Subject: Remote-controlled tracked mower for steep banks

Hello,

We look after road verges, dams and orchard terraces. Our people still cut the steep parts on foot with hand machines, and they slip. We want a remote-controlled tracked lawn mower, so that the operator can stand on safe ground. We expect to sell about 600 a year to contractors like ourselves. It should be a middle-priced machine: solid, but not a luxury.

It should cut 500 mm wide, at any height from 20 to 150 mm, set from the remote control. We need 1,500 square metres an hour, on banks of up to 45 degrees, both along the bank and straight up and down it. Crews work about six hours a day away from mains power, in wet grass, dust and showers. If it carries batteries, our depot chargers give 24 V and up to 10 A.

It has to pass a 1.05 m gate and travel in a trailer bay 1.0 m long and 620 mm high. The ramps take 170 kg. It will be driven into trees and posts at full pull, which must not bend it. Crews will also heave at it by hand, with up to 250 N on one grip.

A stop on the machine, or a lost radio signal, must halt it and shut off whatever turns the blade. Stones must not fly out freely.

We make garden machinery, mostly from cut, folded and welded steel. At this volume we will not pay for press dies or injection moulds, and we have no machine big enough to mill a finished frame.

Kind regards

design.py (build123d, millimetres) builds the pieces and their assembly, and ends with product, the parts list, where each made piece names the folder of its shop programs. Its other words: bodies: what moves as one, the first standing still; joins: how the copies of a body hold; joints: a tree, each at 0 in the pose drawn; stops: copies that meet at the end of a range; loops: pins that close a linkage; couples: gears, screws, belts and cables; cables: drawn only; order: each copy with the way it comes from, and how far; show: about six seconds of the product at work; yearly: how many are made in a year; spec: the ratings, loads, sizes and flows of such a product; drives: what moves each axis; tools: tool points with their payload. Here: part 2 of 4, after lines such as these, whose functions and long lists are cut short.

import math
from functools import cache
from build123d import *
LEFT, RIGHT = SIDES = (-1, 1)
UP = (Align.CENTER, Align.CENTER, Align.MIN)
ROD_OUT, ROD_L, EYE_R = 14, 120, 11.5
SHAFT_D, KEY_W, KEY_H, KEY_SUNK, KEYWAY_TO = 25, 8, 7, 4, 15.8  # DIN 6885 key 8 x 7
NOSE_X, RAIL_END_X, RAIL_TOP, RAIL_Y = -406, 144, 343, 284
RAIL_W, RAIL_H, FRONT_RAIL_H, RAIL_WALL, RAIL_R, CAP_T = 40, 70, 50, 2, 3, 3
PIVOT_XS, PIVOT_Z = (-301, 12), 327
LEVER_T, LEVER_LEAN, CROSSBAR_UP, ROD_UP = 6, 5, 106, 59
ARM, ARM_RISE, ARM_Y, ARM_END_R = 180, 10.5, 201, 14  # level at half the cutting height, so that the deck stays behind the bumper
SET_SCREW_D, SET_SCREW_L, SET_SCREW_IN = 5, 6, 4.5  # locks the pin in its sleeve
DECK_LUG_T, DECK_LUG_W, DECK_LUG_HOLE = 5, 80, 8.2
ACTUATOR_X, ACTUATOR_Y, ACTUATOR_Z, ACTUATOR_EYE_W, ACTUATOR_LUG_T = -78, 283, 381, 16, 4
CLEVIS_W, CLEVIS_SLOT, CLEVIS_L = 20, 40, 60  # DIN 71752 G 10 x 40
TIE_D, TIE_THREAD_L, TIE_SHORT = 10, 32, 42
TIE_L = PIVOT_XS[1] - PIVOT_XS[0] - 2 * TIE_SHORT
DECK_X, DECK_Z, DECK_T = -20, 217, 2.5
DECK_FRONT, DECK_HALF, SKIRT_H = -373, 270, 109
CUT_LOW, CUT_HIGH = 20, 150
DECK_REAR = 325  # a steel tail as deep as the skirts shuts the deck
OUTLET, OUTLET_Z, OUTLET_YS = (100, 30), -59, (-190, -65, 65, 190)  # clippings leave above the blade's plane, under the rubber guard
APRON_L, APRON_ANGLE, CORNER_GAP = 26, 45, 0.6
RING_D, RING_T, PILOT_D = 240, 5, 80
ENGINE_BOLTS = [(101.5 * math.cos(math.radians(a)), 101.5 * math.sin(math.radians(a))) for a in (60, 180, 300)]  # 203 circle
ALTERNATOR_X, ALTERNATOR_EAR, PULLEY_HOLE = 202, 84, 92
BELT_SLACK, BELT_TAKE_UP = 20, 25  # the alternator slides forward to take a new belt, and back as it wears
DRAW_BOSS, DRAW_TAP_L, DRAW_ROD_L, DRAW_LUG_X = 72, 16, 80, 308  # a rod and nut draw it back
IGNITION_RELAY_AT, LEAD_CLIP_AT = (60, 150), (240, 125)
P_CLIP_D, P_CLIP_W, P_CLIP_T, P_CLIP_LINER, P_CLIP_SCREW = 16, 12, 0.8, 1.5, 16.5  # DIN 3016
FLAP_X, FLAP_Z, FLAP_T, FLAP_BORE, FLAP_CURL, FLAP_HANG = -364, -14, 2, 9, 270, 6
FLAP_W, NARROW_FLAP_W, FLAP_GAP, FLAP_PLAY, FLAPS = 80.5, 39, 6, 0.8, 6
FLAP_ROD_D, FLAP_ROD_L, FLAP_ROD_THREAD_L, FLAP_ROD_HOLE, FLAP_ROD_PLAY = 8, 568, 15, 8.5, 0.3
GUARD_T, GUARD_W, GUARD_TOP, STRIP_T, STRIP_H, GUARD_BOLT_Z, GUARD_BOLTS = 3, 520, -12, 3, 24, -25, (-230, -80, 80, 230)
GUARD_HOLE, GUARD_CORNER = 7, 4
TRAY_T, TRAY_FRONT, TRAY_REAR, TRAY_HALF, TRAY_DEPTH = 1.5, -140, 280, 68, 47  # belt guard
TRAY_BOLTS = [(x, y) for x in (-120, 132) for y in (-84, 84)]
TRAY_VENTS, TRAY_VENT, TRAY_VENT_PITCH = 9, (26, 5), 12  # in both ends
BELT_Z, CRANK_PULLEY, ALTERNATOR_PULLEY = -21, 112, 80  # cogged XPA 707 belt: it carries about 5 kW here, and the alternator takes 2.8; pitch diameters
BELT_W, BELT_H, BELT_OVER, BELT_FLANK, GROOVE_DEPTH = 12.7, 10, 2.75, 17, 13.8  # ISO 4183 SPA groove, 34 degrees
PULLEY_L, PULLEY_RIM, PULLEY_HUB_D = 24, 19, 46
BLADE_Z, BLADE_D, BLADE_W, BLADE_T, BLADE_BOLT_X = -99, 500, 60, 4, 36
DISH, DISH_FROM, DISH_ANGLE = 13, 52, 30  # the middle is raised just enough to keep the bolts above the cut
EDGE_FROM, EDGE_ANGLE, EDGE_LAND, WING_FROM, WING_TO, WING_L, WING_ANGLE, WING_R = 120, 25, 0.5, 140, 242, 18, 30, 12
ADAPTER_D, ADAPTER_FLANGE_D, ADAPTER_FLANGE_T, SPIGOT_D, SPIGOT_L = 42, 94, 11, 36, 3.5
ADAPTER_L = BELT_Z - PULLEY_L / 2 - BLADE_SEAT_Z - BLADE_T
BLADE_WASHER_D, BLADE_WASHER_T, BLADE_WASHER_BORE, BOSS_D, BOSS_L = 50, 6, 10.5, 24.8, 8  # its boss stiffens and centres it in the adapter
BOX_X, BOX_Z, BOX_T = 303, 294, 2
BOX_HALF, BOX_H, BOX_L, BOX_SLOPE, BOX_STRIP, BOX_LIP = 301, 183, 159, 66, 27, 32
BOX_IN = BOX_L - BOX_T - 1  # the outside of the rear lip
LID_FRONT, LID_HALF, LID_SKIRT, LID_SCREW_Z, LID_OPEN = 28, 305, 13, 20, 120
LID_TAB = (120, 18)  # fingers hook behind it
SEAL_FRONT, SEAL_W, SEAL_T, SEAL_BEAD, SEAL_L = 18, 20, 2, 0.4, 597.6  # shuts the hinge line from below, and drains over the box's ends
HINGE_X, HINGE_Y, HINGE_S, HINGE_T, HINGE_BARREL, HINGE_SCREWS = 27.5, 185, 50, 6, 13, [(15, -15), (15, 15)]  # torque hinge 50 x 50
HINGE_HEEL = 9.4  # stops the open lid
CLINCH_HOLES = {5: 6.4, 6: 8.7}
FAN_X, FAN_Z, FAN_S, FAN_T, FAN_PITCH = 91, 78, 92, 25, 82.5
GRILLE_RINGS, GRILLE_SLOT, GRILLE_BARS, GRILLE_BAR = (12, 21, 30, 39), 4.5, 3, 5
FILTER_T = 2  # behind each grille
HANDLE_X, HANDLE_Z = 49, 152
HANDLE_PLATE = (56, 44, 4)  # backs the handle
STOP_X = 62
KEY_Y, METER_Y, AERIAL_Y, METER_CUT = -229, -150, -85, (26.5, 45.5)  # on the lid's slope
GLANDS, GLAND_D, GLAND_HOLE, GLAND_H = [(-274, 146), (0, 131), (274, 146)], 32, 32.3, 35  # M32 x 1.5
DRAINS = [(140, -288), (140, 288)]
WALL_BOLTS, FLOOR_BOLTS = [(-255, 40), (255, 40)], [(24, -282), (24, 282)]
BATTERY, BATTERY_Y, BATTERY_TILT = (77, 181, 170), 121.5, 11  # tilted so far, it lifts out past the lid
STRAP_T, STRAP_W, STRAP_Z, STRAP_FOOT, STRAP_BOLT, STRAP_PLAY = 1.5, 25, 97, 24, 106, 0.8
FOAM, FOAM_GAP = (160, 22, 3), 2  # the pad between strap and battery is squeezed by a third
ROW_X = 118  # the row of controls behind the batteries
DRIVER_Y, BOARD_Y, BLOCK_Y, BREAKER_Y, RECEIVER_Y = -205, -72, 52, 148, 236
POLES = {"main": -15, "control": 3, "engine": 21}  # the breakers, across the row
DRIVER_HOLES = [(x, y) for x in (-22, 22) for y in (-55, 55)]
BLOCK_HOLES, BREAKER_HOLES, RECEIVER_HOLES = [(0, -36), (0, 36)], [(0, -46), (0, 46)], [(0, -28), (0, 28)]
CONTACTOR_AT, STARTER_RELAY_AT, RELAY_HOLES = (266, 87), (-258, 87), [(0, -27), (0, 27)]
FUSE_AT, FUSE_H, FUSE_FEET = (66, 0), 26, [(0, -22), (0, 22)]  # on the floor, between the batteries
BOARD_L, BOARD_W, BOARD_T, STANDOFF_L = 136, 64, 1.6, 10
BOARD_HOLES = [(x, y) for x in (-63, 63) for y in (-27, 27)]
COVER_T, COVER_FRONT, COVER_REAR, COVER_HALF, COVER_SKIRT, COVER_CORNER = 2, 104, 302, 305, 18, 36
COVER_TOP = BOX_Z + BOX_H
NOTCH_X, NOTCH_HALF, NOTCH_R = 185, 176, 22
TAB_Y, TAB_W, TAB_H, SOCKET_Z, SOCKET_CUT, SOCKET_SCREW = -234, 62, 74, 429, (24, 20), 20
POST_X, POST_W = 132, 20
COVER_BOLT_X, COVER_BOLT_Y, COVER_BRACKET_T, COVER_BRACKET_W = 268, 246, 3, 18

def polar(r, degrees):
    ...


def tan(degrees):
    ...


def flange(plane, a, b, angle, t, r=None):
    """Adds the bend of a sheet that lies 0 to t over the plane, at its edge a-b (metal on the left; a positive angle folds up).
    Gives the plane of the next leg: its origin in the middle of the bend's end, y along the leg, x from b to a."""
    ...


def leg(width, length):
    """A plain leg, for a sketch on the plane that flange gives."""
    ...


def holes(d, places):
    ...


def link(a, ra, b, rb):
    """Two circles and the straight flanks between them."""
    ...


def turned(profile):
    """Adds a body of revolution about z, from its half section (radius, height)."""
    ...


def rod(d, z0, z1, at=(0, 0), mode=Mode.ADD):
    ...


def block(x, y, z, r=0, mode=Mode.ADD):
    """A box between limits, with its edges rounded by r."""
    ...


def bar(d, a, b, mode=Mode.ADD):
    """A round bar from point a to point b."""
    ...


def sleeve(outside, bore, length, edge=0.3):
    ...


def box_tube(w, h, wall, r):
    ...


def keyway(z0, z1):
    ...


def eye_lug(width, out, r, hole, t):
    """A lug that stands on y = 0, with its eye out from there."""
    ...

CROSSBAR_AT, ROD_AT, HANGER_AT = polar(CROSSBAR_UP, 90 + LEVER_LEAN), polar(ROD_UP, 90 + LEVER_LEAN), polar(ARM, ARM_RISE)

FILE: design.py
def plain_rod(d, length):
    with BuildPart() as part:
        rod(d, 0, length)
        chamfer(part.edges().filter_by(GeomType.CIRCLE), 0.8)
    return part.part


def make_tie_rod():
    return plain_rod(TIE_D, TIE_L)


def make_clevis():
    """Origin: the pin, which lies along z; the rod leaves toward +x."""
    with BuildPart() as clevis:
        block((-12, CLEVIS_SLOT + 6), (-CLEVIS_W / 2, CLEVIS_W / 2), (-CLEVIS_W / 2, CLEVIS_W / 2))
        chamfer(clevis.edges().filter_by(Axis.Z).group_by(Axis.X)[0], 5)
        bar(18, (CLEVIS_SLOT, 0, 0), (CLEVIS_L, 0, 0))
        block((-13, CLEVIS_SLOT), (-CLEVIS_W, CLEVIS_W), (-CLEVIS_W / 4, CLEVIS_W / 4), mode=Mode.SUBTRACT)
        bar(TIE_D, (CLEVIS_SLOT, 0, 0), (CLEVIS_L, 0, 0), Mode.SUBTRACT)
        rod(10.1, -CLEVIS_W, CLEVIS_W, mode=Mode.SUBTRACT)
    return clevis.part


# Actuator. Origin: the rear pin, which lies along y; the rod points to +z, the motor lies at +x
ACTUATOR_EYE = (PIVOT_XS[0] + ROD_AT[0], PIVOT_Z + ROD_AT[1])
ACTUATOR_L = math.dist(ACTUATOR_EYE, (ACTUATOR_X, ACTUATOR_Z))
ACTUATOR_TUBE, ACTUATOR_MOTOR_UP, ACTUATOR_ROD_END, ACTUATOR_SCREW = 160, 41, 76, 18
LIFT_RANGE = [round(math.degrees(math.asin((DECK_Z + BLADE_Z - cut - HANGER_AT[1]) / ARM)) + ARM_RISE, 1) for cut in (CUT_HIGH, CUT_LOW)]
STROKE = [round(math.dist(Vector(PIVOT_XS[0], PIVOT_Z) + Vector(*polar(ROD_UP, 90 + LEVER_LEAN - turn)), (ACTUATOR_X, ACTUATOR_Z, 0)) - ACTUATOR_L, 1) for turn in LIFT_RANGE[::-1]]


def make_actuator_body():
    with BuildPart() as body:
        with BuildSketch(Plane.XY.offset(13)):
            with Locations((ACTUATOR_MOTOR_UP / 2, 0)):
                RectangleRounded(ACTUATOR_MOTOR_UP + 43, 43, 15)
        extrude(amount=22)
        fillet(body.edges().group_by(Axis.Z)[0], 3)
        with BuildSketch(Plane.XY.offset(35)):
            RectangleRounded(38, 36, 6)
            with Locations(*[(x, y) for x in (-8, 8) for y in (-18, 18)]):
                Rectangle(3, 3, mode=Mode.SUBTRACT)  # flutes
        extrude(amount=ACTUATOR_TUBE - 35)
        for z0, z1 in ((35, 62), (ACTUATOR_TUBE - 8, ACTUATOR_TUBE)):
            with BuildSketch(Plane.XY.offset(z0)):
                RectangleRounded(40, 39, 6)
            extrude(amount=z1 - z0)
        for s in SIDES:
            block((-12, 12), sorted((s * 18.5, s * 20)), (40, 57), mode=Mode.SUBTRACT)
        block((-9, 9), (-ACTUATOR_EYE_W / 2, ACTUATOR_EYE_W / 2), (0, 14))
        bar(18, (0, -ACTUATOR_EYE_W / 2, 0), (0, ACTUATOR_EYE_W / 2, 0))
        bar(10.1, (0, -20, 0), (0, 20, 0), Mode.SUBTRACT)
        rod(11, 7, 14, (ACTUATOR_MOTOR_UP + 4, 0))  # cable gland
        rod(20.2, ACTUATOR_ROD_END + STROKE[0], ACTUATOR_TUBE, mode=Mode.SUBTRACT)  # the rod is fully in at the lowest cut
        rod(12, 35, 150)  # lead screw
    return body.part


def make_actuator_motor():
    with BuildPart() as motor:
        rod(42, 35, 137, (ACTUATOR_MOTOR_UP, 0))
        fillet(motor.edges().sort_by(Axis.Z)[-1], 4)
        rod(17, 137, 143, (ACTUATOR_MOTOR_UP, 0))
        fillet(motor.edges().sort_by(Axis.Z)[-1], 2.5)
        with Locations((ACTUATOR_MOTOR_UP, 0, 129)):
            add(sleeve(44, 41, 0.8, 0), mode=Mode.SUBTRACT)  # the end cap's seam
        for s in SIDES:
            rod(5, 135, 138.5, (ACTUATOR_MOTOR_UP + s * 13.5, 0))  # its screws
    return motor.part


def make_actuator_rod():
    with BuildPart() as part:
        rod(20, ACTUATOR_ROD_END, ACTUATOR_L + 11)
        chamfer(part.edges().sort_by(Axis.Z)[-1], 2.5)
        rod(12.2, ACTUATOR_ROD_END, 200, mode=Mode.SUBTRACT)
        for s in SIDES:
            with Locations(Plane((0, s * 9, ACTUATOR_L - ACTUATOR_SCREW), z_dir=(0, s, 0))):
                add(hexagon(8, 5.5))  # the screw and nut that hold the eye in the tube
        bar(10.1, (0, -20, ACTUATOR_L), (0, 20, ACTUATOR_L), Mode.SUBTRACT)
    return part.part


# ---------------------------------------------------------------- deck
def make_deck():
    t = DECK_T
    top, half, back, deep = Plane.XY.offset(-t), DECK_HALF - 2 * t, DECK_REAR - 2 * t, SKIRT_H - 2 * t
    skirt_l = back - t - DECK_FRONT
    with BuildPart() as deck:
        with BuildSketch(top):
            with Locations((DECK_FRONT, 0)):
                Rectangle(back - DECK_FRONT, 2 * half, align=(Align.MIN, Align.CENTER))
            holes(PILOT_D + 4, [(0, 0)])
            holes(12, ENGINE_BOLTS)
            holes(CLINCH_HOLES[6], TRAY_BOLTS)
            holes(PULLEY_HOLE, [(ALTERNATOR_X, 0)])
            with Locations(*[(ALTERNATOR_X + (BELT_TAKE_UP - BELT_SLACK) / 2, s * ALTERNATOR_EAR) for s in SIDES]):
                SlotCenterToCenter(BELT_SLACK + BELT_TAKE_UP, 9, mode=Mode.SUBTRACT)
            holes(4.5, [(IGNITION_RELAY_AT[0] + x, IGNITION_RELAY_AT[1] + y) for x, y in RELAY_HOLES])
            holes(5.5, [(LEAD_CLIP_AT[0], LEAD_CLIP_AT[1] + P_CLIP_SCREW)])
        extrude(amount=t)
        for s in SIDES:
            skirt = flange(top, *[(back - t, s * half), (DECK_FRONT, s * half)][::s], -90, t)
            with BuildSketch(skirt) as side:
                leg(skirt_l, deep)
                with Locations((s * skirt_l / 2, t)):
                    leg(6 * t, deep - t)  # laps the tail's edge
                fillet(side.vertices().group_by(Axis.Y)[-1].sort_by(Axis.X)[::s][0], 6)
            extrude(amount=t)
        bar(FLAP_ROD_HOLE, (FLAP_X, -DECK_HALF, FLAP_Z), (FLAP_X, DECK_HALF, FLAP_Z), Mode.SUBTRACT)
        with BuildSketch(flange(top, (DECK_FRONT, half - t), (DECK_FRONT, t - half), -APRON_ANGLE, t)) as apron:
            leg(2 * (half - t), APRON_L)
            fillet(apron.vertices().group_by(Axis.Y)[-1], 3)
        extrude(amount=t)
        with BuildSketch(flange(top, (back, t - half), (back, half - t), -90, t)):
            leg(2 * (half - t), deep)
            with Locations((0, t)):
                leg(2 * (half + t - CORNER_GAP), deep - t)
            holes(6.6, [(y, -GUARD_BOLT_Z - 2 * t) for y in GUARD_BOLTS])
            with Locations(*[(y, -OUTLET_Z - 2 * t) for y in OUTLET_YS]):
                RectangleRounded(*OUTLET, 8, mode=Mode.SUBTRACT)
        extrude(amount=t)
    return deck.part


def make_engine_ring():
    with BuildPart() as ring:
        with BuildSketch():
            Circle(RING_D / 2)
            holes(PILOT_D + 0.3, [(0, 0)])
            holes(11, ENGINE_BOLTS)
        extrude(amount=RING_T)
    return ring.part


def make_deck_lug():
    return eye_lug(DECK_LUG_W, PIVOT_Z + HANGER_AT[1] - DECK_Z, ARM_END_R, DECK_LUG_HOLE, DECK_LUG_T)


FLAP_FACE = Plane((-FLAP_BORE / 2 - FLAP_T, 0, 0), x_dir=(0, -1, 0), z_dir=(1, 0, 0))  # y points down


def flap(width):
    """It hangs from its knuckle, whose axis is y."""
    with BuildPart() as part:
        with BuildSketch(FLAP_FACE) as leaf:
            leg(width - FLAP_GAP, SKIRT_H + FLAP_Z)
            fillet(leaf.vertices().group_by(Axis.Y)[-1], 2)
            leg(width, 6)
        extrude(amount=FLAP_T)
        flange(FLAP_FACE, (-width / 2, 0), (width / 2, 0), FLAP_CURL, FLAP_T, FLAP_BORE / 2)
    return part.part


def make_flap():
    return flap(FLAP_W)


def make_narrow_flap():
    return flap(NARROW_FLAP_W)


def make_flap_rod():
    return plain_rod(FLAP_ROD_D, FLAP_ROD_L)


def make_rear_guard():
    """Origin: on the line of its bolts."""
    with BuildPart() as guard:
        with BuildSketch():
            with Locations((0, GUARD_TOP - GUARD_BOLT_Z)):
                RectangleRounded(GUARD_W, SKIRT_H + GUARD_TOP, GUARD_CORNER, align=(Align.CENTER, Align.MAX))
            holes(GUARD_HOLE, [(y, 0) for y in GUARD_BOLTS])
        extrude(amount=GUARD_T)
    return guard.part


def make_guard_strip():
    with BuildPart() as strip:
        with BuildSketch():
            RectangleRounded(GUARD_W, STRIP_H, GUARD_CORNER)
            holes(6.6, [(y, 0) for y in GUARD_BOLTS])
        extrude(amount=STRIP_T)
    return strip.part


def make_belt_guard():
    t = TRAY_T
    floor, half, wall = Plane.XY.offset(-TRAY_DEPTH), TRAY_HALF - 2 * t, TRAY_DEPTH - DECK_T - 4 * t
    with BuildPart() as tray:
        with BuildSketch(floor):
            with Locations((TRAY_FRONT, 0)):
                Rectangle(TRAY_REAR - TRAY_FRONT, 2 * half, align=(Align.MIN, Align.CENTER))
            holes(ADAPTER_D + 5, [(0, 0)])
        extrude(amount=t)
        for s in SIDES:
            side = flange(floor, *[(TRAY_REAR - t, s * half), (TRAY_FRONT + t, s * half)][::s], 90, t)
            with BuildSketch(side):
                leg(TRAY_REAR - TRAY_FRONT - 2 * t, wall)
            extrude(amount=t)
            for x, y in TRAY_BOLTS[::2]:
                u = s * (x - (TRAY_FRONT + TRAY_REAR) / 2)
                with BuildSketch(flange(side, (u + 12, wall), (u - 12, wall), -90, t)) as tab:
                    leg(24, abs(y) - TRAY_HALF - t + 10)
                    fillet(tab.vertices().group_by(Axis.Y)[-1], 4)
                    holes(6.6, [(0, abs(y) - TRAY_HALF - t)])
                extrude(amount=t)
        for s, x in zip(SIDES, (TRAY_FRONT, TRAY_REAR)):
            with BuildSketch(flange(floor, (x, -s * (half - t)), (x, s * (half - t)), 90, t)):
                leg(2 * (half - t), wall)
                with Locations((0, wall / 2)):
                    with GridLocations(TRAY_VENT_PITCH, 0, TRAY_VENTS, 1):
                        SlotOverall(*TRAY_VENT, rotation=90, mode=Mode.SUBTRACT)
            extrude(amount=t)
    return tray.part


def groove(pitch_d):
    """An SPA groove about z = 0, as half section, from below."""
    r, floor = pitch_d / 2 + BELT_OVER, BELT_W / 2 - GROOVE_DEPTH * tan(BELT_FLANK)
    return [(r, -BELT_W / 2), (r - GROOVE_DEPTH, -floor), (r - GROOVE_DEPTH, floor), (r, BELT_W / 2)]


def keyed_bore(z0, z1):
    return [(SHAFT_D / 2 + 0.5, z0), (SHAFT_D / 2, z0 + 0.5), (SHAFT_D / 2, z1 - 0.5), (SHAFT_D / 2 + 0.5, z1)]


PULLEY_R = CRANK_PULLEY / 2 + BELT_OVER


def make_crank_pulley():
    with BuildPart() as pulley:
        turned([(PULLEY_R, -PULLEY_L / 2), *groove(CRANK_PULLEY), (PULLEY_R, PULLEY_RIM / 2), (PULLEY_HUB_D / 2, PULLEY_RIM / 2), (PULLEY_HUB_D / 2, PULLEY_L / 2), *keyed_bore(-PULLEY_L / 2, PULLEY_L / 2)[::-1]])
        keyway(-PULLEY_L, PULLEY_L)
    return pulley.part


ADAPTER = [(SPIGOT_D / 2 - 0.5, -SPIGOT_L), (SPIGOT_D / 2, 0.5 - SPIGOT_L), (SPIGOT_D / 2, 0), (ADAPTER_FLANGE_D / 2, 0), (ADAPTER_FLANGE_D / 2, ADAPTER_FLANGE_T), (ADAPTER_D / 2 + 3, ADAPTER_FLANGE_T),
           (ADAPTER_D / 2, ADAPTER_FLANGE_T + 3), (ADAPTER_D / 2, ADAPTER_L - 0.5), (ADAPTER_D / 2 - 0.5, ADAPTER_L)]


def make_blade_adapter():
    with BuildPart() as adapter:
        turned(ADAPTER + keyed_bore(-SPIGOT_L, ADAPTER_L)[::-1])
        keyway(-SPIGOT_L, ADAPTER_L)
        for s in SIDES:
            rod(8, 0, ADAPTER_FLANGE_T, (s * BLADE_BOLT_X, 0), Mode.SUBTRACT)  # M8
    return adapter.part


def make_blade():
    """It turns clockwise, seen from above."""
    heel, middle = BLADE_W / 2 - WING_L, Plane.XY.offset(DISH)
    slant = (DISH - (2 * WING_R + BLADE_T) * (1 - math.cos(math.radians(DISH_ANGLE)))) / math.sin(math.radians(DISH_ANGLE))
    with BuildPart() as blade:
        with BuildSketch(middle):
            Rectangle(2 * DISH_FROM, BLADE_W)
            holes(SPIGOT_D + 0.2, [(0, 0)])
            holes(8.5, [(s * BLADE_BOLT_X, 0) for s in SIDES])
        extrude(amount=BLADE_T)
        for s in SIDES:
            step = flange(middle, (s * DISH_FROM, -s * BLADE_W / 2), (s * DISH_FROM, s * BLADE_W / 2), -DISH_ANGLE, BLADE_T, WING_R)
            with BuildSketch(step):
                leg(BLADE_W, slant)
            extrude(amount=BLADE_T)
            arm = flange(step, (BLADE_W / 2, slant), (-BLADE_W / 2, slant), DISH_ANGLE, BLADE_T, WING_R)
        with BuildSketch():
            Rectangle(BLADE_D, BLADE_W)
            Circle(BLADE_D / 2 + 0.2, mode=Mode.INTERSECT)
            Rectangle(2 * arm.origin.X, BLADE_D, mode=Mode.SUBTRACT)
            with PolarLocations(0, 2):
                Polygon((WING_FROM - 30, BLADE_W / 2), (WING_FROM - 8, heel), (BLADE_D, heel), (BLADE_D, BLADE_W / 2), align=None, mode=Mode.SUBTRACT)
        extrude(amount=BLADE_T)
        for s in SIDES:
            with BuildSketch(flange(Plane.XY, (s * WING_TO, s * heel), (s * WING_FROM, s * heel), WING_ANGLE, BLADE_T, WING_R)) as wing:
                leg(WING_TO - WING_FROM, WING_L)
                fillet(wing.vertices().group_by(Axis.Y)[-1], 5)
            extrude(amount=BLADE_T)
            with BuildSketch(Plane((s * EDGE_FROM, -s * BLADE_W / 2, 0), x_dir=(0, s, 0), z_dir=(s, 0, 0))):
                Polygon((0, EDGE_LAND), (BLADE_T / tan(EDGE_ANGLE), EDGE_LAND + BLADE_T), (0, EDGE_LAND + BLADE_T), align=None)
            extrude(amount=BLADE_D / 2, mode=Mode.SUBTRACT)  # cutting edge
    return blade.part


BLADE_WASHER = [(BOSS_D / 2 - 0.8, -BOSS_L), (BOSS_D / 2, 0.8 - BOSS_L), (BOSS_D / 2, 0), (BLADE_WASHER_D / 2, 0), (BLADE_WASHER_D / 2, BLADE_WASHER_T - 1), (BLADE_WASHER_D / 2 - 1, BLADE_WASHER_T)]


def make_blade_washer():
    with BuildPart() as washer:
        turned([(BLADE_WASHER_BORE / 2, -BOSS_L), *BLADE_WASHER, (BLADE_WASHER_BORE / 2, BLADE_WASHER_T)])
    return washer.part


def make_belt():
    """Its cogs are left out"""
    big, small = CRANK_PULLEY / 2, ALTERNATOR_PULLEY / 2
    way = link((0, 0), big, (ALTERNATOR_X, 0), small).outer_wire()
    foot = BELT_W / 2 - BELT_H * tan(BELT_FLANK)
    run = way.edges().filter_by(GeomType.LINE).sort_by(Axis.Y)[-1]
    start, end = run.vertices().sort_by(Axis.X)
    with BuildPart() as belt:
        with BuildSketch(Plane(Vector(start), x_dir=Vector(start), z_dir=Vector(end) - Vector(start))):
            Polygon((BELT_OVER, -BELT_W / 2), (BELT_OVER, BELT_W / 2), (BELT_OVER - BELT_H, foot), (BELT_OVER - BELT_H, -foot), align=None)
        sweep(path=way)
    return belt.part


def make_alternator_housing():
    """It stands on z = 0."""
    with BuildPart() as housing:
        turned([(8.6, 0), (56, 0), (60, 6), (60, 46), (58, 46), (58, 72), (60, 72), (60, 112), (54, 120), (50, 120), (50, 136), (46, 140), (0, 140), (0, 110), (8.6, 110), (8.6, 92), (46, 92), (46, 24), (8.6, 24)])
        with BuildSketch():
            SlotCenterToCenter(2 * ALTERNATOR_EAR, 24, rotation=90)
            Circle(50, mode=Mode.SUBTRACT)
            holes(8.5, [(0, s * ALTERNATOR_EAR) for s in SIDES])
        extrude(amount=12)
        for z in (28, 94):
            with Locations((0, 0, z)):
                with PolarLocations(60, 18):
                    Box(10, 8, 22, mode=Mode.SUBTRACT)  # air slots
        bar(20, (50, 0, ROD_OUT), (DRAW_BOSS, 0, ROD_OUT))  # adjusting boss, M10
        bar(10, (DRAW_BOSS - DRAW_TAP_L - 2, 0, ROD_OUT), (DRAW_BOSS, 0, ROD_OUT), Mode.SUBTRACT)
        for s in SIDES:
            rod(12, 140, 148, (20, s * 24))  # terminals
    return housing.part


def make_alternator_rotor():
    r = ALTERNATOR_PULLEY / 2 + BELT_OVER
    with BuildPart() as rotor:
        turned([(0, BELT_Z - 16), (10, BELT_Z - 16), (10, BELT_Z - 9), (r, BELT_Z - 9), *[(x, z + BELT_Z) for x, z in groove(ALTERNATOR_PULLEY)], (r, BELT_Z + 9), (12, BELT_Z + 9), (12, -0.2), (8.5, -0.2),
                (8.5, 24.2), (45, 24.2), (45, 91.8), (8.5, 91.8), (8.5, 109), (0, 109)])
    return rotor.part


# ---------------------------------------------------------------- engine (bought)
# Origin: the crankshaft's axis on the mounting face; the cylinder points to -x
CRANK_SHOULDER, CRANK_END, CRANK_KEY_Z = BELT_Z + PULLEY_L / 2 - RING_T, -70, -42
CRANK_KEY_L = 45
CYLINDER_Y, CYLINDER_Z, HEAD_Y = 14, 100, 32
SHROUD_PLAN = [(0, 0), (0.006, 0.26), (0.04, 0.51), (0.15, 0.75), (0.31, 0.91), (0.53, 1), (0.7, 0.98), (0.86, 0.86), (0.965, 0.62), (0.997, 0.3), (1, 0)]  # shares of length and half width
SHROUD_WALL = [(-200, 116, 120, 170, 170), (-207, 122, 128, 196, 202), (-224, 130, 135, 219, 243), (-236, 135, 140, 229, 260)]  # front, rear, half width, height at the front, at the rear
SHROUD_BRIM = [SHROUD_WALL[-1], (-232, 133, 137, 238, 267), (-212, 128, 125, 249, 274)]
CROWN_BALL, CROWN_R, CROWN_TOP, CROWN_T = (0, -120, -40), 386, 297, 3  # each flank of the crown is part of a sphere
CROWN_NOSE, CROWN_TAIL = [(-208, 246), (-158, 279), (-98, CROWN_TOP)], [(88, CROWN_TOP), (108, 289), (124, 270)]
GRILLE = [(-178, 26, 38), (-160, 26, 58), (-130, 34, 79), (-100, 50, 93), (-50, 68, 106), (0, 74, 109), (45, 69, 100), (82, 58, 85)]  # x, inner and outer border of the honeycomb
CELL, CELL_PITCH, FIELD_MARGIN, FIELD_SUNK = 7, 9, 6, 1.2
NOSE_STEP, NOSE_STEP_H = [(-229, 0), (-216, 62), (-172, 91), (-105, 95)], 3  # a raised crescent round the crown's nose
SCOOP_AT, SCOOP_WAY, SCOOP = (-172, 66, 197), (-0.6, 0.8, 0), (40, 17)
PANEL, PANEL_Z = [(56, 113), (100, 100), (100, 150), (56, 150)], (211, 250)  # sunk into each flank, ahead of the tank
FUEL_CAP_AT = (132, 92)
OIL_CAP_AT, OIL_CAP_WAY = Vector(22, -138, 176), Vector(0, -0.4, 1).normalized()


def shroud_body(levels):
    plan = SHROUD_PLAN + [(u, -v) for u, v in SHROUD_PLAN[-2:0:-1]]
    return Solid.make_loft([Wire([Edge.make_spline([(front + u * (rear - front), v * half, low + u * (high - low)) for u, v in plan], periodic=True, parameters=list(range(len(plan) + 1)))])
                            for front, rear, half, low, high in levels])


def honeycomb():
    cells, step = [], CELL_PITCH * math.sqrt(3) / 2
    for column in range(int((GRILLE[-1][0] - GRILLE[0][0]) / step) + 1):
        x = GRILLE[0][0] + column * step
        a, b = next((a, b) for a, b in zip(GRILLE, GRILLE[1:]) if x <= b[0])
        inner, outer = (a[i] + (b[i] - a[i]) * (x - a[0]) / (b[0] - a[0]) for i in (1, 2))
        cells += [(x, s * y) for y in ((row + column % 2 / 2) * CELL_PITCH for row in range(14)) if inner <= y <= outer for s in SIDES]
    return cells


def crown_body(less):
    """The crown's outside, or what lies so far under it."""
    front, rear, _, low, high = SHROUD_BRIM[-1]
    seat = lambda x: (x, low + (x - front) * (high - low) / (rear - front) - 3 * less)
    nose, tail = ([(x - math.copysign(less, x), z - less) for x, z in line] for line in (CROWN_NOSE, CROWN_TAIL))
    with BuildPart() as crown:
        with BuildSketch(Plane.XZ):
            with BuildLine():
                ThreePointArc(*nose)
                Line(nose[-1], tail[0])
                ThreePointArc(*tail)
                Polyline(tail[-1], (tail[-1][0], 200), (nose[0][0], 200), nose[0])
            make_face()
            Polygon((-250, 190), (150, 190), seat(150), seat(-250), align=None, mode=Mode.SUBTRACT)
        extrude(amount=140, both=True)
        for s in SIDES:
            with Locations((CROWN_BALL[0], s * CROWN_BALL[1], CROWN_BALL[2])):
                Sphere(CROWN_R - less, rotation=(0, 90, 0), mode=Mode.INTERSECT)
    return crown.part


def make_engine_crown():
    """The air grille over the fan."""
    with BuildPart() as crown:
        add(crown_body(0))
        rod(94, CROWN_TOP - 1, CROWN_TOP + 1)  # badge
        with BuildSketch(Plane.XY.offset(243)):  # the honeycomb lies in sunk fields
            for s in SIDES:
                inner, outer = ([(row[0], s * (row[i] + more)) for row in GRILLE] for i, more in ((1, -FIELD_MARGIN), (2, 2 * FIELD_MARGIN)))
                Polygon(*[(GRILLE[0][0] - 2 * FIELD_MARGIN, inner[0][1]), *inner[1:-1], (GRILLE[-1][0] + FIELD_MARGIN, inner[-1][1]), (GRILLE[-1][0], outer[-2][1]), *outer[-2::-1]][::s], align=None)
        add(extrude(amount=60, mode=Mode.PRIVATE) - crown_body(FIELD_SUNK), mode=Mode.SUBTRACT)
        with BuildSketch(Plane((-181, 0, 263), x_dir=(0, -1, 0), z_dir=(-0.55, 0, 0.84))):
            Polygon((0, -12), (11, -3), (12, 13), (0, 17), (-12, 13), (-11, -3), align=None)
        extrude(amount=4.5)  # the shield on its nose
        add(crown_body(CROWN_T), mode=Mode.SUBTRACT)
        with BuildSketch(Plane.XY.offset(243)):
            with Locations(*honeycomb()):
                RegularPolygon(CELL / 2, 6, major_radius=False)
            with Locations(*[(x, 0) for x in (-126, -112, -98, -84, -70, 62, 73, 84, 95, 106)]):
                Rectangle(6, 18)
            with Locations((-146, 0)):
                Rectangle(18, 18)
            for r in (53, 61):
                for start in (20, 128, 200, 308):
                    SlotArc(CenterArc((0, 0), r, start, 32), 4)
        extrude(amount=60, mode=Mode.SUBTRACT)
    return crown.part


def make_engine_shroud():
    """Fan cowl and fuel tank."""
    with BuildPart() as shroud:
        add(shroud_body(SHROUD_WALL))
        add(shroud_body(SHROUD_BRIM))
        with BuildSketch(Plane.XY.offset(200)):
            left, right = ([(x, s * y) for x, y in NOSE_STEP[1:]] for s in SIDES)
            with BuildLine():
                for arc in (left, right, (left[0], NOSE_STEP[0], right[0])):
                    ThreePointArc(*arc)
                Line(left[-1], right[-1])
            make_face()
        add((Pos(0, 0, NOSE_STEP_H) * shroud_body(SHROUD_BRIM) & extrude(amount=100, mode=Mode.PRIVATE)) - crown_body(0))
        block((70, 146), (-118, 118), (162, 244), 14)  # tank
        for s in SIDES:
            with BuildSketch(Plane((SCOOP_AT[0], s * SCOOP_AT[1], SCOOP_AT[2]), x_dir=(s * SCOOP_WAY[1], -SCOOP_WAY[0], 0), z_dir=(SCOOP_WAY[0], s * SCOOP_WAY[1], 0))):
                Ellipse(*SCOOP)
            extrude(amount=40, mode=Mode.SUBTRACT)
            with BuildSketch(Plane.XY.offset(PANEL_Z[0])):
                Polygon(*[(x, s * y) for x, y in PANEL][::s], align=None)
            extrude(amount=PANEL_Z[1] - PANEL_Z[0], mode=Mode.SUBTRACT)
        rod(36, 230, 268, FUEL_CAP_AT)
        with BuildSketch(Plane.XY.offset(262)):
            with Locations(FUEL_CAP_AT):
                Circle(24)
                with PolarLocations(26, 8):
                    Circle(5, mode=Mode.SUBTRACT)
        extrude(amount=20)  # fuel cap
        extrude(Plane.XY.offset(150) * link((-145, 0), 42, (0, 0), 106), 150, dir=(0, 0, 1), mode=Mode.SUBTRACT)  # air way
        bar(62, OIL_CAP_AT - OIL_CAP_WAY * 40, OIL_CAP_AT + OIL_CAP_WAY * 42, Mode.SUBTRACT)
        with Locations((-212, 0, 200)):
            with GridLocations(0, 13, 1, 6):
                Box(100, 7, 26, mode=Mode.SUBTRACT)  # vents under the nose
    return shroud.part


def make_engine_recoil():
    """Fan housing with the recoil starter."""
    with BuildPart() as recoil:
        turned([(100, 170), (104, 170), (104, 250), (80, 268), (0, 268), (0, 236), (70, 236), (100, 226)])
    return recoil.part


def make_engine_grip():
    with BuildPart() as grip:
        bar(18, (148, -44, 286), (130, -108, 272))
        fillet(grip.edges().filter_by(GeomType.CIRCLE), 6)
        bar(14, (137, -76, 279), (130, -76, 244))
        block((70, 146), (-118, 118), (162, 244), mode=Mode.SUBTRACT)
        add(shroud_body(SHROUD_WALL), mode=Mode.SUBTRACT)
        add(shroud_body(SHROUD_BRIM), mode=Mode.SUBTRACT)
    return grip.part


def make_engine_crankcase():
    with BuildPart() as case:
        turned([(0, -RING_T), (PILOT_D / 2, -RING_T), (PILOT_D / 2, 0), (110, 0), (110, 8), (94, 12), (97, 50), (102, 50), (102, 60), (94, 60), (88, 158), (106, 162), (106, 170), (0, 170)])
        for at in ENGINE_BOLTS:
            rod(24, 0, 34, at)
        with Locations((0, 0, 30)):
            with PolarLocations(96, 12, 15):
                Box(12, 4, 42)  # ribs
        bar(80, (-80, CYLINDER_Y, CYLINDER_Z), (-182, CYLINDER_Y, CYLINDER_Z))
        with BuildSketch(*[Plane.YZ.offset(-102 - 9 * k) for k in range(9)]):
            with Locations((CYLINDER_Y, CYLINDER_Z)):
                RectangleRounded(112, 104, 16)
        extrude(amount=3)  # fins
        block((-224, -180), (HEAD_Y - 56, HEAD_Y + 56), (CYLINDER_Z - 58, CYLINDER_Z + 58), 8)
        block((-190, -90), (-52, 52), (156, 168))
        bar(26, (-200, -20, 110), (-200, -56, 110))  # exhaust port
        bar(30, (-196, 80, 112), (-196, 112, 112))  # carburettor
        rod(30, 62, 104, (-196, 104))
        block((50, 76), (50, 76), (130, 156))
        bar(20, (22, -88, 51), OIL_CAP_AT)  # oil filler
        rod(30.1, -RING_T, 170, mode=Mode.SUBTRACT)
        rod(130, 30, 140, mode=Mode.SUBTRACT)
        rod(64, 58, 160, STARTER_AT, Mode.SUBTRACT)
        for at in ENGINE_BOLTS:
            rod(10, 0, 28, at, Mode.SUBTRACT)
    return case.part


STARTER_AT = (92, 92)


def make_engine_starter():
    with BuildPart() as starter:
        rod(64, 58, 160, STARTER_AT)
        chamfer(starter.edges().sort_by(Axis.Z)[0], 5)
        bar(12, (STARTER_AT[0] + 28, STARTER_AT[1], 130), (STARTER_AT[0] + 42, STARTER_AT[1], 130))  # terminal
    return starter.part


def make_engine_valve_cover():
    face = Plane((-224, HEAD_Y, CYLINDER_Z), x_dir=(0, 1, 0), z_dir=(-1, 0, 0))
    with BuildPart() as cover:
        with BuildSketch(face):
            RectangleRounded(100, 104, 12)
        extrude(amount=3)
        with BuildSketch(face.offset(3)) as dome:
            Rectangle(84, 92)
            chamfer(dome.vertices(), 15)
        extrude(amount=21, taper=10)
        fillet(cover.edges().group_by(Axis.X)[0], 5)
        with BuildSketch(face.offset(3)):
            with GridLocations(80, 84, 2, 2):
                RegularPolygon(5, 6, major_radius=False)
        extrude(amount=6)
    return cover.part

def make_engine_plug_cap():
    """The spark plug's screened cap."""
    with BuildPart() as cap:
        bar(18, (-200, -40, 146), (-244, -40, 126))
        fillet(cap.edges().filter_by(GeomType.CIRCLE), 4)
        bar(13, (-208, HEAD_Y - 56, 142), (-208, -40, 142))
    return cap.part


def make_engine_silencer():
    with BuildPart() as silencer:
        block((-240, -128), (-172, -56), (44, 160), 12)
        with Locations((-240, -114, 102)):
            with GridLocations(0, 16, 1, 6):
                Box(8, 7, 80, mode=Mode.SUBTRACT)
        for z, y, size in ((160, -114, (7, 80, 8)), (102, -172, (7, 8, 80))):
            with Locations((-184, y, z)):
                with GridLocations(16, 0, 6, 1):
                    Box(*size, mode=Mode.SUBTRACT)  # the heat guard's slots
    return silencer.part


def make_engine_air_cleaner():
    with BuildPart() as cleaner:
        block((-244, -126), (112, 170), (108, 166), 8)
        block((-240, -130), (124, 166), (56, 120), 8)
        block((-247, -123), (166, 184), (53, 169), 6)  # lid
    return cleaner.part


def make_engine_fuel_valve():
    """It shuts the carburettor's jet from under the bowl."""
    with BuildPart() as valve:
        rod(22, 34, 62, (-196, 104))
    return valve.part


def make_engine_oil_cap():
    top = Plane(OIL_CAP_AT, x_dir=(1, 0, 0), z_dir=OIL_CAP_AT - Vector(22, -88, 51))
    with BuildPart() as cap:
        with Locations(top):
            Cylinder(23, 15, align=UP)
        fillet(cap.edges().filter_by(GeomType.CIRCLE), 2)
        with BuildSketch(Plane(top.from_local_coords((0, 0, 14)), x_dir=top.y_dir, z_dir=top.x_dir)):
            Polygon((-20, 0), (20, 0), (7, 17), (-7, 17), align=None)
        extrude(amount=3.5, both=True)
    return cap.part


def make_engine_crankshaft():
    """With its webs, flywheel and fan."""
    with BuildPart() as shaft:
        turned([(0, CRANK_END), (SHAFT_D / 2 - 1, CRANK_END), (SHAFT_D / 2 - 0.01, CRANK_END + 1), (SHAFT_D / 2 - 0.01, CRANK_SHOULDER), (15, CRANK_SHOULDER), (15, 30.2), (20, 30.2), (20, 66), (55, 66), (55, 84), (15, 84),
                (15, 116), (55, 116), (55, 134), (15, 134), (15, 170.2), (20, 170.2), (20, 174), (84, 174), (84, 198), (20, 198), (20, 230), (0, 230)])
        with Locations((0, 0, 208)):
            with PolarLocations(68, 16):
                Box(30, 2.5, 22)
        rod(10, CRANK_END, CRANK_END + 26, mode=Mode.SUBTRACT)
        with BuildSketch(Plane((SHAFT_D / 2 - KEY_SUNK, 0, CRANK_KEY_Z), x_dir=(0, 0, 1), z_dir=(1, 0, 0))):
            SlotOverall(CRANK_KEY_L, KEY_W)
        extrude(amount=KEY_H, mode=Mode.SUBTRACT)
    return shaft.part


# ---------------------------------------------------------------- electrical box and top cover
ROW_HOLES = [(ROW_X + x, at + y) for at, places in ((DRIVER_Y, DRIVER_HOLES), (BLOCK_Y, BLOCK_HOLES), (BREAKER_Y, BREAKER_HOLES), (RECEIVER_Y, RECEIVER_HOLES)) for x, y in places]
STANDOFFS = [(ROW_X - y, BOARD_Y + x) for x, y in BOARD_HOLES]
RELAY_SCREWS = [(y + u, z + v) for y, z in (CONTACTOR_AT, STARTER_RELAY_AT) for u, v in RELAY_HOLES]
FUSE_HOLES = [(FUSE_AT[0] + x, FUSE_AT[1] + y) for x, y in FUSE_FEET]
STRAP_SCREWS = [(s * BATTERY_Y + k * STRAP_BOLT, STRAP_Z) for s in SIDES for k in SIDES]
FAN_SCREWS = [(FAN_X + i * FAN_PITCH / 2, FAN_Z + k * FAN_PITCH / 2) for i in SIDES for k in SIDES]


def make_box():
    t = BOX_T
    wall_h = BOX_H - 4 * t
    with BuildPart() as box:
        with BuildSketch():
            with Locations((2 * t, 0)):
                Rectangle(BOX_IN - 4 * t, 2 * BOX_HALF, align=(Align.MIN, Align.CENTER))
            holes(9, FLOOR_BOLTS)
            holes(4.5, ROW_HOLES + FUSE_HOLES)
            holes(3.4, STANDOFFS)
            holes(6, DRAINS)
        extrude(amount=t)
        wall = flange(Plane.XY, (2 * t, BOX_HALF), (2 * t, -BOX_HALF), 90, t)
        with BuildSketch(wall):
            leg(2 * BOX_HALF, wall_h)
            for d, places in ((GLAND_HOLE, GLANDS), (9, WALL_BOLTS), (5.5, STRAP_SCREWS), (4.5, RELAY_SCREWS)):
                holes(d, [(y, z - 2 * t) for y, z in places])
        extrude(amount=t)
        with BuildSketch(flange(wall, (BOX_HALF, wall_h), (-BOX_HALF, wall_h), 90, t)):
            leg(2 * BOX_HALF, BOX_STRIP - 2 * t)
            holes(CLINCH_HOLES[5], [(s * HINGE_Y + y, HINGE_X - x - 2 * t) for s in SIDES for x, y in HINGE_SCREWS])
        extrude(amount=t)
        with BuildSketch(flange(Plane.XY, (BOX_IN - 2 * t, -BOX_HALF), (BOX_IN - 2 * t, BOX_HALF), 90, t)):
            leg(2 * BOX_HALF, BOX_LIP - 2 * t)
            holes(CLINCH_HOLES[6], [(0, LID_SCREW_Z - 2 * t)])
        extrude(amount=t)
    return box.part


def make_box_end():
    t, top, back = BOX_T, BOX_H - BOX_T, BOX_IN - BOX_T
    with BuildPart() as end:
        with BuildSketch() as outline:
            Polygon((t, t), (back, t), (back, BOX_H - BOX_SLOPE), (back - BOX_SLOPE + t, top), (t, top), align=None)
            fillet(outline.vertices(), t + 0.5)
            holes(4.5, FAN_SCREWS)
            holes(9, [(HANDLE_X, HANDLE_Z)])
        extrude(amount=t / 2, both=True)
        with BuildSketch():
            with Locations((FAN_X, FAN_Z)):
                for r in GRILLE_RINGS[::-1]:
                    Circle(r + GRILLE_SLOT / 2)
                    Circle(r - GRILLE_SLOT / 2, mode=Mode.SUBTRACT)
                with PolarLocations(FAN_S / 4, GRILLE_BARS, 90):
                    Rectangle(FAN_S / 2, GRILLE_BAR, mode=Mode.SUBTRACT)
        extrude(amount=t, both=True, mode=Mode.SUBTRACT)
    return end.part


def make_handle_plate():
    with BuildPart() as plate:
        with BuildSketch():
            RectangleRounded(*HANDLE_PLATE[:2], 5)
            holes(9, [(0, 0)])
        extrude(amount=HANDLE_PLATE[2])
    return plate.part


def make_lid():
    t, half = BOX_T, LID_HALF - 2 * BOX_T
    corner = 2 * t * tan(22.5)  # what a 45 degree bend takes off each leg
    top, back = Plane.XY.offset(BOX_H - t), BOX_L - BOX_SLOPE - corner
    slope_l, rear_l, skirt = BOX_SLOPE * math.sqrt(2) - 2 * corner, BOX_H - BOX_SLOPE - corner - t, LID_SKIRT - 2 * t
    with BuildPart() as lid:
        with BuildSketch(top):
            with Locations((LID_FRONT, 0)):
                Rectangle(back - LID_FRONT, 2 * half, align=(Align.MIN, Align.CENTER))
            holes(22.3, [(STOP_X, 0)])
            holes(CLINCH_HOLES[5], [(HINGE_X + x, s * HINGE_Y + y) for s in SIDES for x, y in HINGE_SCREWS])
        extrude(amount=t)
        slope = flange(top, (back, -half), (back, half), -45, t)
        with BuildSketch(slope):
            leg(2 * half, slope_l)
            holes(22.3, [(-KEY_Y, slope_l / 2)])
            holes(6.5, [(-AERIAL_Y, slope_l / 2)])
            with Locations((-METER_Y, slope_l / 2)):
                Rectangle(*METER_CUT[::-1], mode=Mode.SUBTRACT)
        extrude(amount=t)
        rear = flange(slope, (half, slope_l), (-half, slope_l), -45, t)
        with BuildSketch(rear) as wall:
            leg(2 * half, rear_l)
            leg(LID_TAB[0], rear_l + LID_TAB[1])
            fillet(wall.vertices().group_by(Axis.Y)[-1], 12)
            holes(7, [(0, rear_l + t - LID_SCREW_Z)])
        extrude(amount=t)
        for s in SIDES:
            for plane, a, b in ((top, (back - 1, s * half), (LID_FRONT, s * half)), (slope, (-s * half, slope_l - 1), (-s * half, 1)), (rear, (-s * half, rear_l), (-s * half, 1))):
                long = math.dist(a, b) / 2
                first, last = (skirt * tan(22.5) * (plane is not other) for other in (top, rear))  # mitres
                with BuildSketch(flange(plane, *[a, b][::s], -90, t)):
                    Polygon(*[(-s * long, 0), (s * long, 0), (s * (long - last), skirt), (s * (first - long), skirt)][::s], align=None)
                extrude(amount=t)
    return lid.part


def make_lid_seal():
    """Origin: the box's. Its bead is drawn as far into the box's top as it is pressed."""
    top = BOX_H - BOX_T
    with BuildPart() as seal:
        with BuildSketch(Plane.XZ.shift_origin((SEAL_FRONT, 0, top))):
            Polygon((0, -SEAL_T), (SEAL_W, -SEAL_T), (SEAL_W, 0), (5, 0), (4, SEAL_BEAD), (1, SEAL_BEAD), (0, 0), align=None)
        extrude(amount=SEAL_L / 2, both=True)
    return seal.part


def make_battery_strap():
    """Origin: on the box's wall, behind the battery's middle."""
    t, half, top = STRAP_T, BATTERY[1] / 2 + STRAP_PLAY - STRAP_T, BOX_T + BATTERY[2] + STRAP_PLAY - STRAP_Z - STRAP_T
    face, side_l = Plane((BATTERY[0] + FOAM_GAP, 0, 0), x_dir=(0, 1, 0), z_dir=(1, 0, 0)), BATTERY[0] + FOAM_GAP - 3 * t
    with BuildPart() as strap:
        with BuildSketch(face):
            Rectangle(2 * half, STRAP_W)
        extrude(amount=t)
        for s in SIDES:
            side = flange(face, (s * half, -s * STRAP_W / 2), (s * half, s * STRAP_W / 2), -90, t)
            with BuildSketch(side):
                leg(STRAP_W, side_l)
            extrude(amount=t)
            with BuildSketch(flange(side, (STRAP_W / 2, side_l), (-STRAP_W / 2, side_l), 90, t)) as foot:
                leg(STRAP_W, STRAP_FOOT - 2 * t)
                fillet(foot.vertices().group_by(Axis.Y)[-1], 3)
                holes(5.5, [(0, STRAP_BOLT - half - 3 * t)])
            extrude(amount=t)
        with BuildSketch(face):
            leg(STRAP_W, top)
        extrude(amount=t)
        with BuildSketch(flange(face, (STRAP_W / 2, top), (-STRAP_W / 2, top), -90, t)) as lip:
            leg(STRAP_W, STRAP_FOOT)
            fillet(lip.vertices().group_by(Axis.Y)[-1], 3)
        extrude(amount=t)
    return strap.part


def make_battery_pad():
    with BuildPart() as pad:
        Box(*FOAM, align=UP)
    return pad.part


def make_top_cover():
    """Origin: on its top, over the machine's middle."""
    t = COVER_T
    top, front, half = Plane.XY.offset(-t), COVER_FRONT + 2 * t, COVER_HALF - 2 * t
    wing, side_end = NOTCH_HALF + NOTCH_R + 2, COVER_REAR - COVER_CORNER - 2
    with BuildPart() as cover:
        with BuildSketch(top) as plate:
            with Locations((front, 0)):
                Rectangle(COVER_REAR - front, 2 * half, align=(Align.MIN, Align.CENTER))
                Rectangle(NOTCH_X - front, 2 * NOTCH_HALF, align=(Align.MIN, Align.CENTER), mode=Mode.SUBTRACT)
            fillet(plate.vertices().group_by(Axis.X)[-1], COVER_CORNER)
            fillet([v for v in plate.vertices() if abs(v.Y) == NOTCH_HALF and v.X == front], NOTCH_R)
            fillet([v for v in plate.vertices() if v.X == NOTCH_X], 5)
            holes(6.6, [(x, s * y) for x, y in ((POST_X, RAIL_Y), (COVER_BOLT_X, COVER_BOLT_Y)) for s in SIDES])
        extrude(amount=t)
        for s in SIDES:
            with BuildSketch(flange(top, *[(side_end, s * half), (front + 1, s * half)][::s], -90, t)):
                leg(side_end - front - 1, COVER_SKIRT - 2 * t)
            extrude(amount=t)
            with BuildSketch(flange(top, *[(front, s * (half - 1)), (front, s * wing)][::s], -90, t)) as face:
                leg(half - 1 - wing, COVER_SKIRT - 2 * t)
                if s == LEFT:  # the charge socket's tab
                    with Locations((TAB_Y + (half - 1 + wing) / 2, 0)):
                        leg(TAB_W, TAB_H - 2 * t)
                        fillet(face.vertices().group_by(Axis.Y)[-1], 10)
                        with Locations((0, COVER_TOP - 2 * t - SOCKET_Z)):
                            RectangleRounded(*SOCKET_CUT, 2, mode=Mode.SUBTRACT)
                            holes(4.5, [(k * SOCKET_SCREW, 0) for k in SIDES])
            extrude(amount=t)
    return cover.part


POST_L = COVER_TOP - COVER_T - RAIL_TOP


def make_cover_post():
    with BuildPart() as post:
        extrude(box_tube(POST_W, POST_W, RAIL_WALL, RAIL_R), POST_L)
    return post.part


def make_cover_bracket():
    """Origin: under the cover, on the box's wall."""
    t, reach = COVER_BRACKET_T, BOX_X - COVER_BOLT_X
    top = Plane.XY.offset(-t)
    with BuildPart() as bracket:
        with BuildSketch(top) as arm:
            with Locations((-2 * t, 0)):
                Rectangle(reach + 12 - 2 * t, COVER_BRACKET_W, align=(Align.MAX, Align.CENTER))
            fillet(arm.vertices().group_by(Axis.X)[0], 5)
            holes(6.6, [(-reach, 0)])
        extrude(amount=t)
        with BuildSketch(flange(top, (-2 * t, -COVER_BRACKET_W / 2), (-2 * t, COVER_BRACKET_W / 2), -90, t)):
            leg(COVER_BRACKET_W, 30)
        extrude(amount=t)
    return bracket.part


def make_control_board():
    with BuildPart() as board:
        with BuildSketch():
            Rectangle(BOARD_L, BOARD_W)
            holes(3.2, BOARD_HOLES)
        extrude(amount=BOARD_T)
    return board.part


def hinge_leaf(s, y0, y1):
    """Origin: the pin, which lies along y. The friction cartridge lies in the barrel."""
    seat, half = -HINGE_BARREL / 2, HINGE_S / 2
    with BuildPart() as leaf:
        block(sorted((s * (0.3 - seat), s * half)), (-half, half), (seat, seat + HINGE_T))
        fillet(leaf.edges().filter_by(Axis.Z).group_by(Axis.X)[0 if s < 0 else -1], 3)
        bar(HINGE_BARREL, (0, y0, 0), (0, y1, 0))
        block(sorted((0, s * 8)), (y0, y1), (seat + 0.1, seat + HINGE_T))
        if s > 0:  # the heel, whose face lands on the fixed leaf
            with BuildSketch(Plane.XZ.offset(-y1)):
                Circle(HINGE_HEEL)
                for turn in (0, -LID_OPEN):
                    with Locations(Rot(0, 0, turn) * Pos(0, seat + HINGE_T)):
                        Rectangle(HINGE_S, HINGE_S, align=(Align.CENTER, Align.MIN), mode=Mode.INTERSECT)
            extrude(amount=y1 - y0)
        bar(6 if s < 0 else 6.05, (0, -half, 0), (0, half, 0), Mode.ADD if s < 0 else Mode.SUBTRACT)
        with Locations(*[(s * x, y, seat + HINGE_T) for x, y in HINGE_SCREWS]):
            CounterSinkHole(2.65, 5.6, HINGE_T, 90)
    return leaf.part


def make_hinge_fixed_leaf():
    return hinge_leaf(-1, -HINGE_S / 2, 6)


def make_hinge_moving_leaf():
    return hinge_leaf(1, 6.2, HINGE_S / 2)


def make_handle():
    with BuildPart() as handle:
        turned([(4, 0), (8, 0), (8, 6), (10, 12), (11, 72), (8, 76), (0, 76), (0, 18), (4, 18)])
    return handle.part


def make_stop_body():
    """Origin: on the panel's face."""
    with BuildPart() as body:
        turned([(0, -13), (11, -13), (11, 0), (28, 0), (28, 1), (14.75, 1), (14.75, 11), (9.2, 11), (9.2, 5), (0, 5)])
    return body.part


def make_stop_head():
    with BuildPart() as head:
        turned([(0, 10.2), (9, 10.2), (9, 17), (14, 17), (15, 24), (20, 26), (20, 32), (16, 35), (0, 36)])
    return head.part


def make_panel_nut():
    with BuildPart() as nut:
        with BuildSketch():
            Circle(14.5)
            Circle(11, mode=Mode.SUBTRACT)
            with PolarLocations(14.6, 12):
                Circle(1.2, mode=Mode.SUBTRACT)
        extrude(amount=6)
    return nut.part


def make_contact_block():
    """Clips on the end of a 22 mm switch body."""
    with BuildPart() as contacts:
        block((-14.5, 14.5), (-14.5, 14.5), (-19, -13))
        for y in (-5, 5):
            block((-19, 19), (y - 4.85, y + 4.85), (-45, -19))
    return contacts.part


def make_key_switch():
    with BuildPart() as switch:
        turned([(0, -13), (11, -13), (11, 0), (15, 0), (15, 7.5), (13.5, 9), (9.5, 9), (9.5, 10), (0, 10)])
        block((-4, 4), (-1, 1), (10, 14))
        with BuildSketch(Plane.XZ):
            with Locations((0, 19)):
                RectangleRounded(20, 14, 5)
        extrude(amount=1, both=True)  # key
    return switch.part


def make_voltmeter():
    with BuildPart() as meter:
        block((-14.5, 14.5), (-24, 24), (0, 2.5))
        block((-METER_CUT[0] / 2 + 0.1, METER_CUT[0] / 2 - 0.1), (-METER_CUT[1] / 2 + 0.1, METER_CUT[1] / 2 - 0.1), (-18, 0))
        for s in SIDES:
            with BuildSketch(Plane.YZ):
                Polygon(*[(s * 22, -BOX_T), (s * 22, -8), (s * (METER_CUT[1] / 2 + 0.6), -BOX_T)][::s], align=None)
            extrude(amount=4, both=True)  # catches
    return meter.part


def make_aerial():
    with BuildPart() as aerial:
        turned([(0, -12), (3, -12), (3, 0), (6, 0), (6, 8), (4.5, 11), (4, 24), (0, 26)])
    return aerial.part


def make_charge_socket():
    """Origin: on the panel's face; x across, y up."""
    with BuildPart() as socket:
        with BuildSketch():
            SlotCenterToCenter(2 * SOCKET_SCREW, 14)
            RectangleRounded(34, 32, 5)
            holes(4.5, [(s * SOCKET_SCREW, 0) for s in SIDES])
        extrude(amount=3)
        block((-15, 15), (-15, 14), (2, 11), 2.5)  # flip cap
        bar(6, (-12, 16, 6), (12, 16, 6))
        block((-5, 5), (-19, -13), (6, 9))
        block((-SOCKET_CUT[0] / 2 + 0.8, SOCKET_CUT[0] / 2 - 0.8), (-SOCKET_CUT[1] / 2 + 0.8, SOCKET_CUT[1] / 2 - 0.8), (-24, 0))
    return socket.part


BATTERY_POST = (20, 76, 164)


def make_battery():
    long, wide, high = BATTERY
    with BuildPart() as battery:
        block((-long / 2, long / 2), (-wide / 2, wide / 2), (0, high), 3)
        for s in SIDES:
            block((4, long), sorted((s * 62, s * wide)), (high - 16, high), mode=Mode.SUBTRACT)
            rod(13, high - 16, BATTERY_POST[2] - 4, (BATTERY_POST[0], s * BATTERY_POST[1]))
    return battery.part


def on_feet(places, x, y, t=3):
    with BuildSketch() as base:
        RectangleRounded(x, y, 3)
        holes(4.5, places)
    return extrude(base.sketch, t)


def make_motor_driver():
    with BuildPart() as driver:
        on_feet(DRIVER_HOLES, 60, 120)
        block((-30, 30), (-48, 48), (3, 36))
        with Locations((10, 0, 36)):
            with GridLocations(6, 0, 7, 1):
                Box(2, 96, 8, align=UP)  # fins
        block((-28, -14), (-46, 46), (36, 46))  # terminal rail
    return driver.part


def make_distribution_block():
    with BuildPart() as part:
        on_feet(BLOCK_HOLES, 40, 84)
        block((-20, 20), (-29, 29), (3, 38))
        with Locations((8, 0, 38)):
            with GridLocations(0, 9, 1, 6):
                Cylinder(2.8, 8, mode=Mode.SUBTRACT)  # terminal screws
    return part.part


def make_breakers():
    """Three single poles on a plate."""
    with BuildPart() as breakers:
        on_feet(BREAKER_HOLES, 62, 104, 2)
        for x in POLES.values():
            block((x - 8.8, x + 8.8), (-40.5, 40.5), (2, 50))
            block((x - 8.8, x + 8.8), (-22.5, 22.5), (50, 70))
            block((x - 6, x + 6), (-8, 0), (70, 78))
    return breakers.part


def make_receiver():
    with BuildPart() as receiver:
        on_feet(RECEIVER_HOLES, 30, 68, 2)
        block((-15, 15), (-22, 22), (1, 17), 1)
    return receiver.part


def make_charge_fuse():
    """A blade fuse in a covered holder."""
    with BuildPart() as fuse:
        on_feet(FUSE_FEET, 20, 54, 2)
        block((-9, 9), (-17, 17), (1, FUSE_H), 2)
    return fuse.part


def relay(w, h):
    """It stands on z = 0, with two power studs on top."""
    with BuildPart() as part:
        on_feet(RELAY_HOLES, 20, 66, 2)
        block((-w / 2, w / 2), (-20, 20), (0, h), 2)
        for s in SIDES:
            rod(10, h, h + 8, (s * w / 4, 8))
    return part.part


def make_contactor():
    return relay(42, 46)


def make_starter_relay():
    return relay(32, 32)


def make_ignition_relay():
    return relay(28, 24)


def make_fan_filter():
    """Its fine mesh is drawn as bars"""
    with BuildPart() as cassette:
        with BuildSketch():
            RectangleRounded(FAN_S, FAN_S, 4)
            Circle(FAN_S / 2 - 3, mode=Mode.SUBTRACT)
            with GridLocations(FAN_PITCH, FAN_PITCH, 2, 2):
                Circle(2.25, mode=Mode.SUBTRACT)
        extrude(amount=FILTER_T)
        with BuildSketch():
            with GridLocations(2.5, 0, 34, 1):
                Rectangle(0.6, FAN_S)
            Circle(FAN_S / 2 - 2, mode=Mode.INTERSECT)
        extrude(amount=0.6)
    return cassette.part


def make_fan_frame():
    with BuildPart() as frame:
        with BuildSketch(Plane.XY, Plane.XY.offset(FAN_T - 4)):
            RectangleRounded(FAN_S, FAN_S, 4)
        extrude(amount=4)
        rod(FAN_S - 0.4, 0, FAN_T)
        rod(88.2, 0, FAN_T, mode=Mode.SUBTRACT)
        rod(37, 0, 3)
        with PolarLocations(31, 4):
            Box(28, 4, 3, align=UP)
        with GridLocations(FAN_PITCH, FAN_PITCH, 2, 2):
            Cylinder(4.5, FAN_T, align=UP)
            Cylinder(2.15, FAN_T, align=UP, mode=Mode.SUBTRACT)
    return frame.part


def make_fan_rotor():
    with BuildPart() as rotor:
        rod(37, 3.4, FAN_T - 0.5)
        with PolarLocations(29, 7):
            with Locations((0, 0, 14)):
                Box(26, 22, 1.2, rotation=(42, 0, 0))
    return rotor.part


# ---------------------------------------------------------------- standard parts
PITCHES = {3: 0.5, 4: 0.7, 5: 0.8, 6: 1, 8: 1.25, 10: 1.5, 12: 1.75}
FLANGE_BOLTS = {6: (10, 6.6, 14.2, 1.1), 8: (13, 8.1, 18, 1.2), 10: (15, 9.2, 22.3, 1.5), 12: (16, 11.5, 26.6, 1.8)}  # DIN 6921: flats, head, flange, its edge
FLANGE_NUTS = {4: (7, 4.6, 10, 0.8), 5: (8, 5, 11.8, 1), 6: (10, 6, 14.2, 1.1), 8: (13, 8, 17.9, 1.2), 10: (15, 10, 21.8, 1.5)}  # DIN 6923
HEXAGONS = {6: (10, 4, 5.2, 7), 8: (13, 5.3, 6.8, 9.2), 10: (16, 6.4, 8.4, 11.4)}  # flats, bolt's head, nut, lock nut
PAN_HEADS = {3: (5.6, 2.4), 4: (8, 3.1), 5: (9.5, 3.7)}  # ISO 7045


def hexagon(flats, high, flange_d=0, edge=0):
    with BuildPart() as head:
        with BuildSketch():
            RegularPolygon(flats / 2, 6, major_radius=False)
        extrude(amount=high)
        Cone(0.475 * flats + 1.732 * high, 0.475 * flats, high, align=UP, mode=Mode.INTERSECT)
        if flange_d:
            turned([(0, 0), (flange_d / 2, 0), (flange_d / 2, edge), (flats / 2 - 0.1, edge + 0.22 * (flange_d - flats)), (0, edge + 0.22 * (flange_d - flats))])
    return head.part


def shank(d, length):
    turned([(0, -length), (0.44 * d, -length), (d / 2, 0.06 * d - length), (d / 2, 0), (0, 0)])


@cache
def make_bolt(d, length, flanged=True):
    with BuildPart() as bolt:
        add(hexagon(*FLANGE_BOLTS[d]) if flanged else hexagon(*HEXAGONS[d][:2]))
        shank(d, length)
    return bolt.part


@cache
def make_nut(d, kind="flange"):
    with BuildPart() as nut:
        add(hexagon(*FLANGE_NUTS[d]) if kind == "flange" else hexagon(HEXAGONS[d][0], HEXAGONS[d][2]))
        if kind == "lock":
            flats, _, low, high = HEXAGONS[d]
            turned([(0, low), (0.47 * flats, low), (0.4 * flats, high), (0, high)])
        rod(d, 0, 2 * d, mode=Mode.SUBTRACT)
    return nut.part


@cache
def make_pan_screw(d, length):
    across, high = PAN_HEADS[d]
    with BuildPart() as screw:
        turned([(0, 0), (across / 2, 0), (across / 2, 0.45 * high), (0.3 * across, high), (0, high)])
        with Locations((0, 0, high)):
            for turn in (0, 90):
                Box(0.5 * across, 0.2 * d, high, rotation=(0, 0, turn), mode=Mode.SUBTRACT)
        shank(d, length)
    return screw.part


def make_button_screw():
    with BuildPart() as screw:
        turned([(0, 0), (5.25, 0), (5.25, 0.5), (4.75, 1.3), (2.3, 3.3), (0, 3.3)])
        with BuildSketch(Plane.XY.offset(1.2)):
            RegularPolygon(2, 6, major_radius=False)
        extrude(amount=3, mode=Mode.SUBTRACT)
        shank(6, 10)
    return screw.part


def make_countersunk_screw():
    with BuildPart() as screw:
        turned([(0, 0), (5.6, 0), (2.5, -3.1), (2.5, -11.5), (2, -12), (0, -12)])
        with BuildSketch():
            RegularPolygon(1.5, 6, major_radius=False)
        extrude(amount=-2, mode=Mode.SUBTRACT)
    return screw.part


def make_threaded_rod(length):
    with BuildPart() as part:
        shank(10, length)
    return part.part


def make_set_screw():
    with BuildPart() as screw:
        turned([(0, -SET_SCREW_L), (1.9, -SET_SCREW_L), (SET_SCREW_D / 2, 0.6 - SET_SCREW_L), (SET_SCREW_D / 2, 0), (0, 0)])
        with BuildSketch():
            RegularPolygon(1.25, 6, major_radius=False)
        extrude(amount=-2.3, mode=Mode.SUBTRACT)
    return screw.part
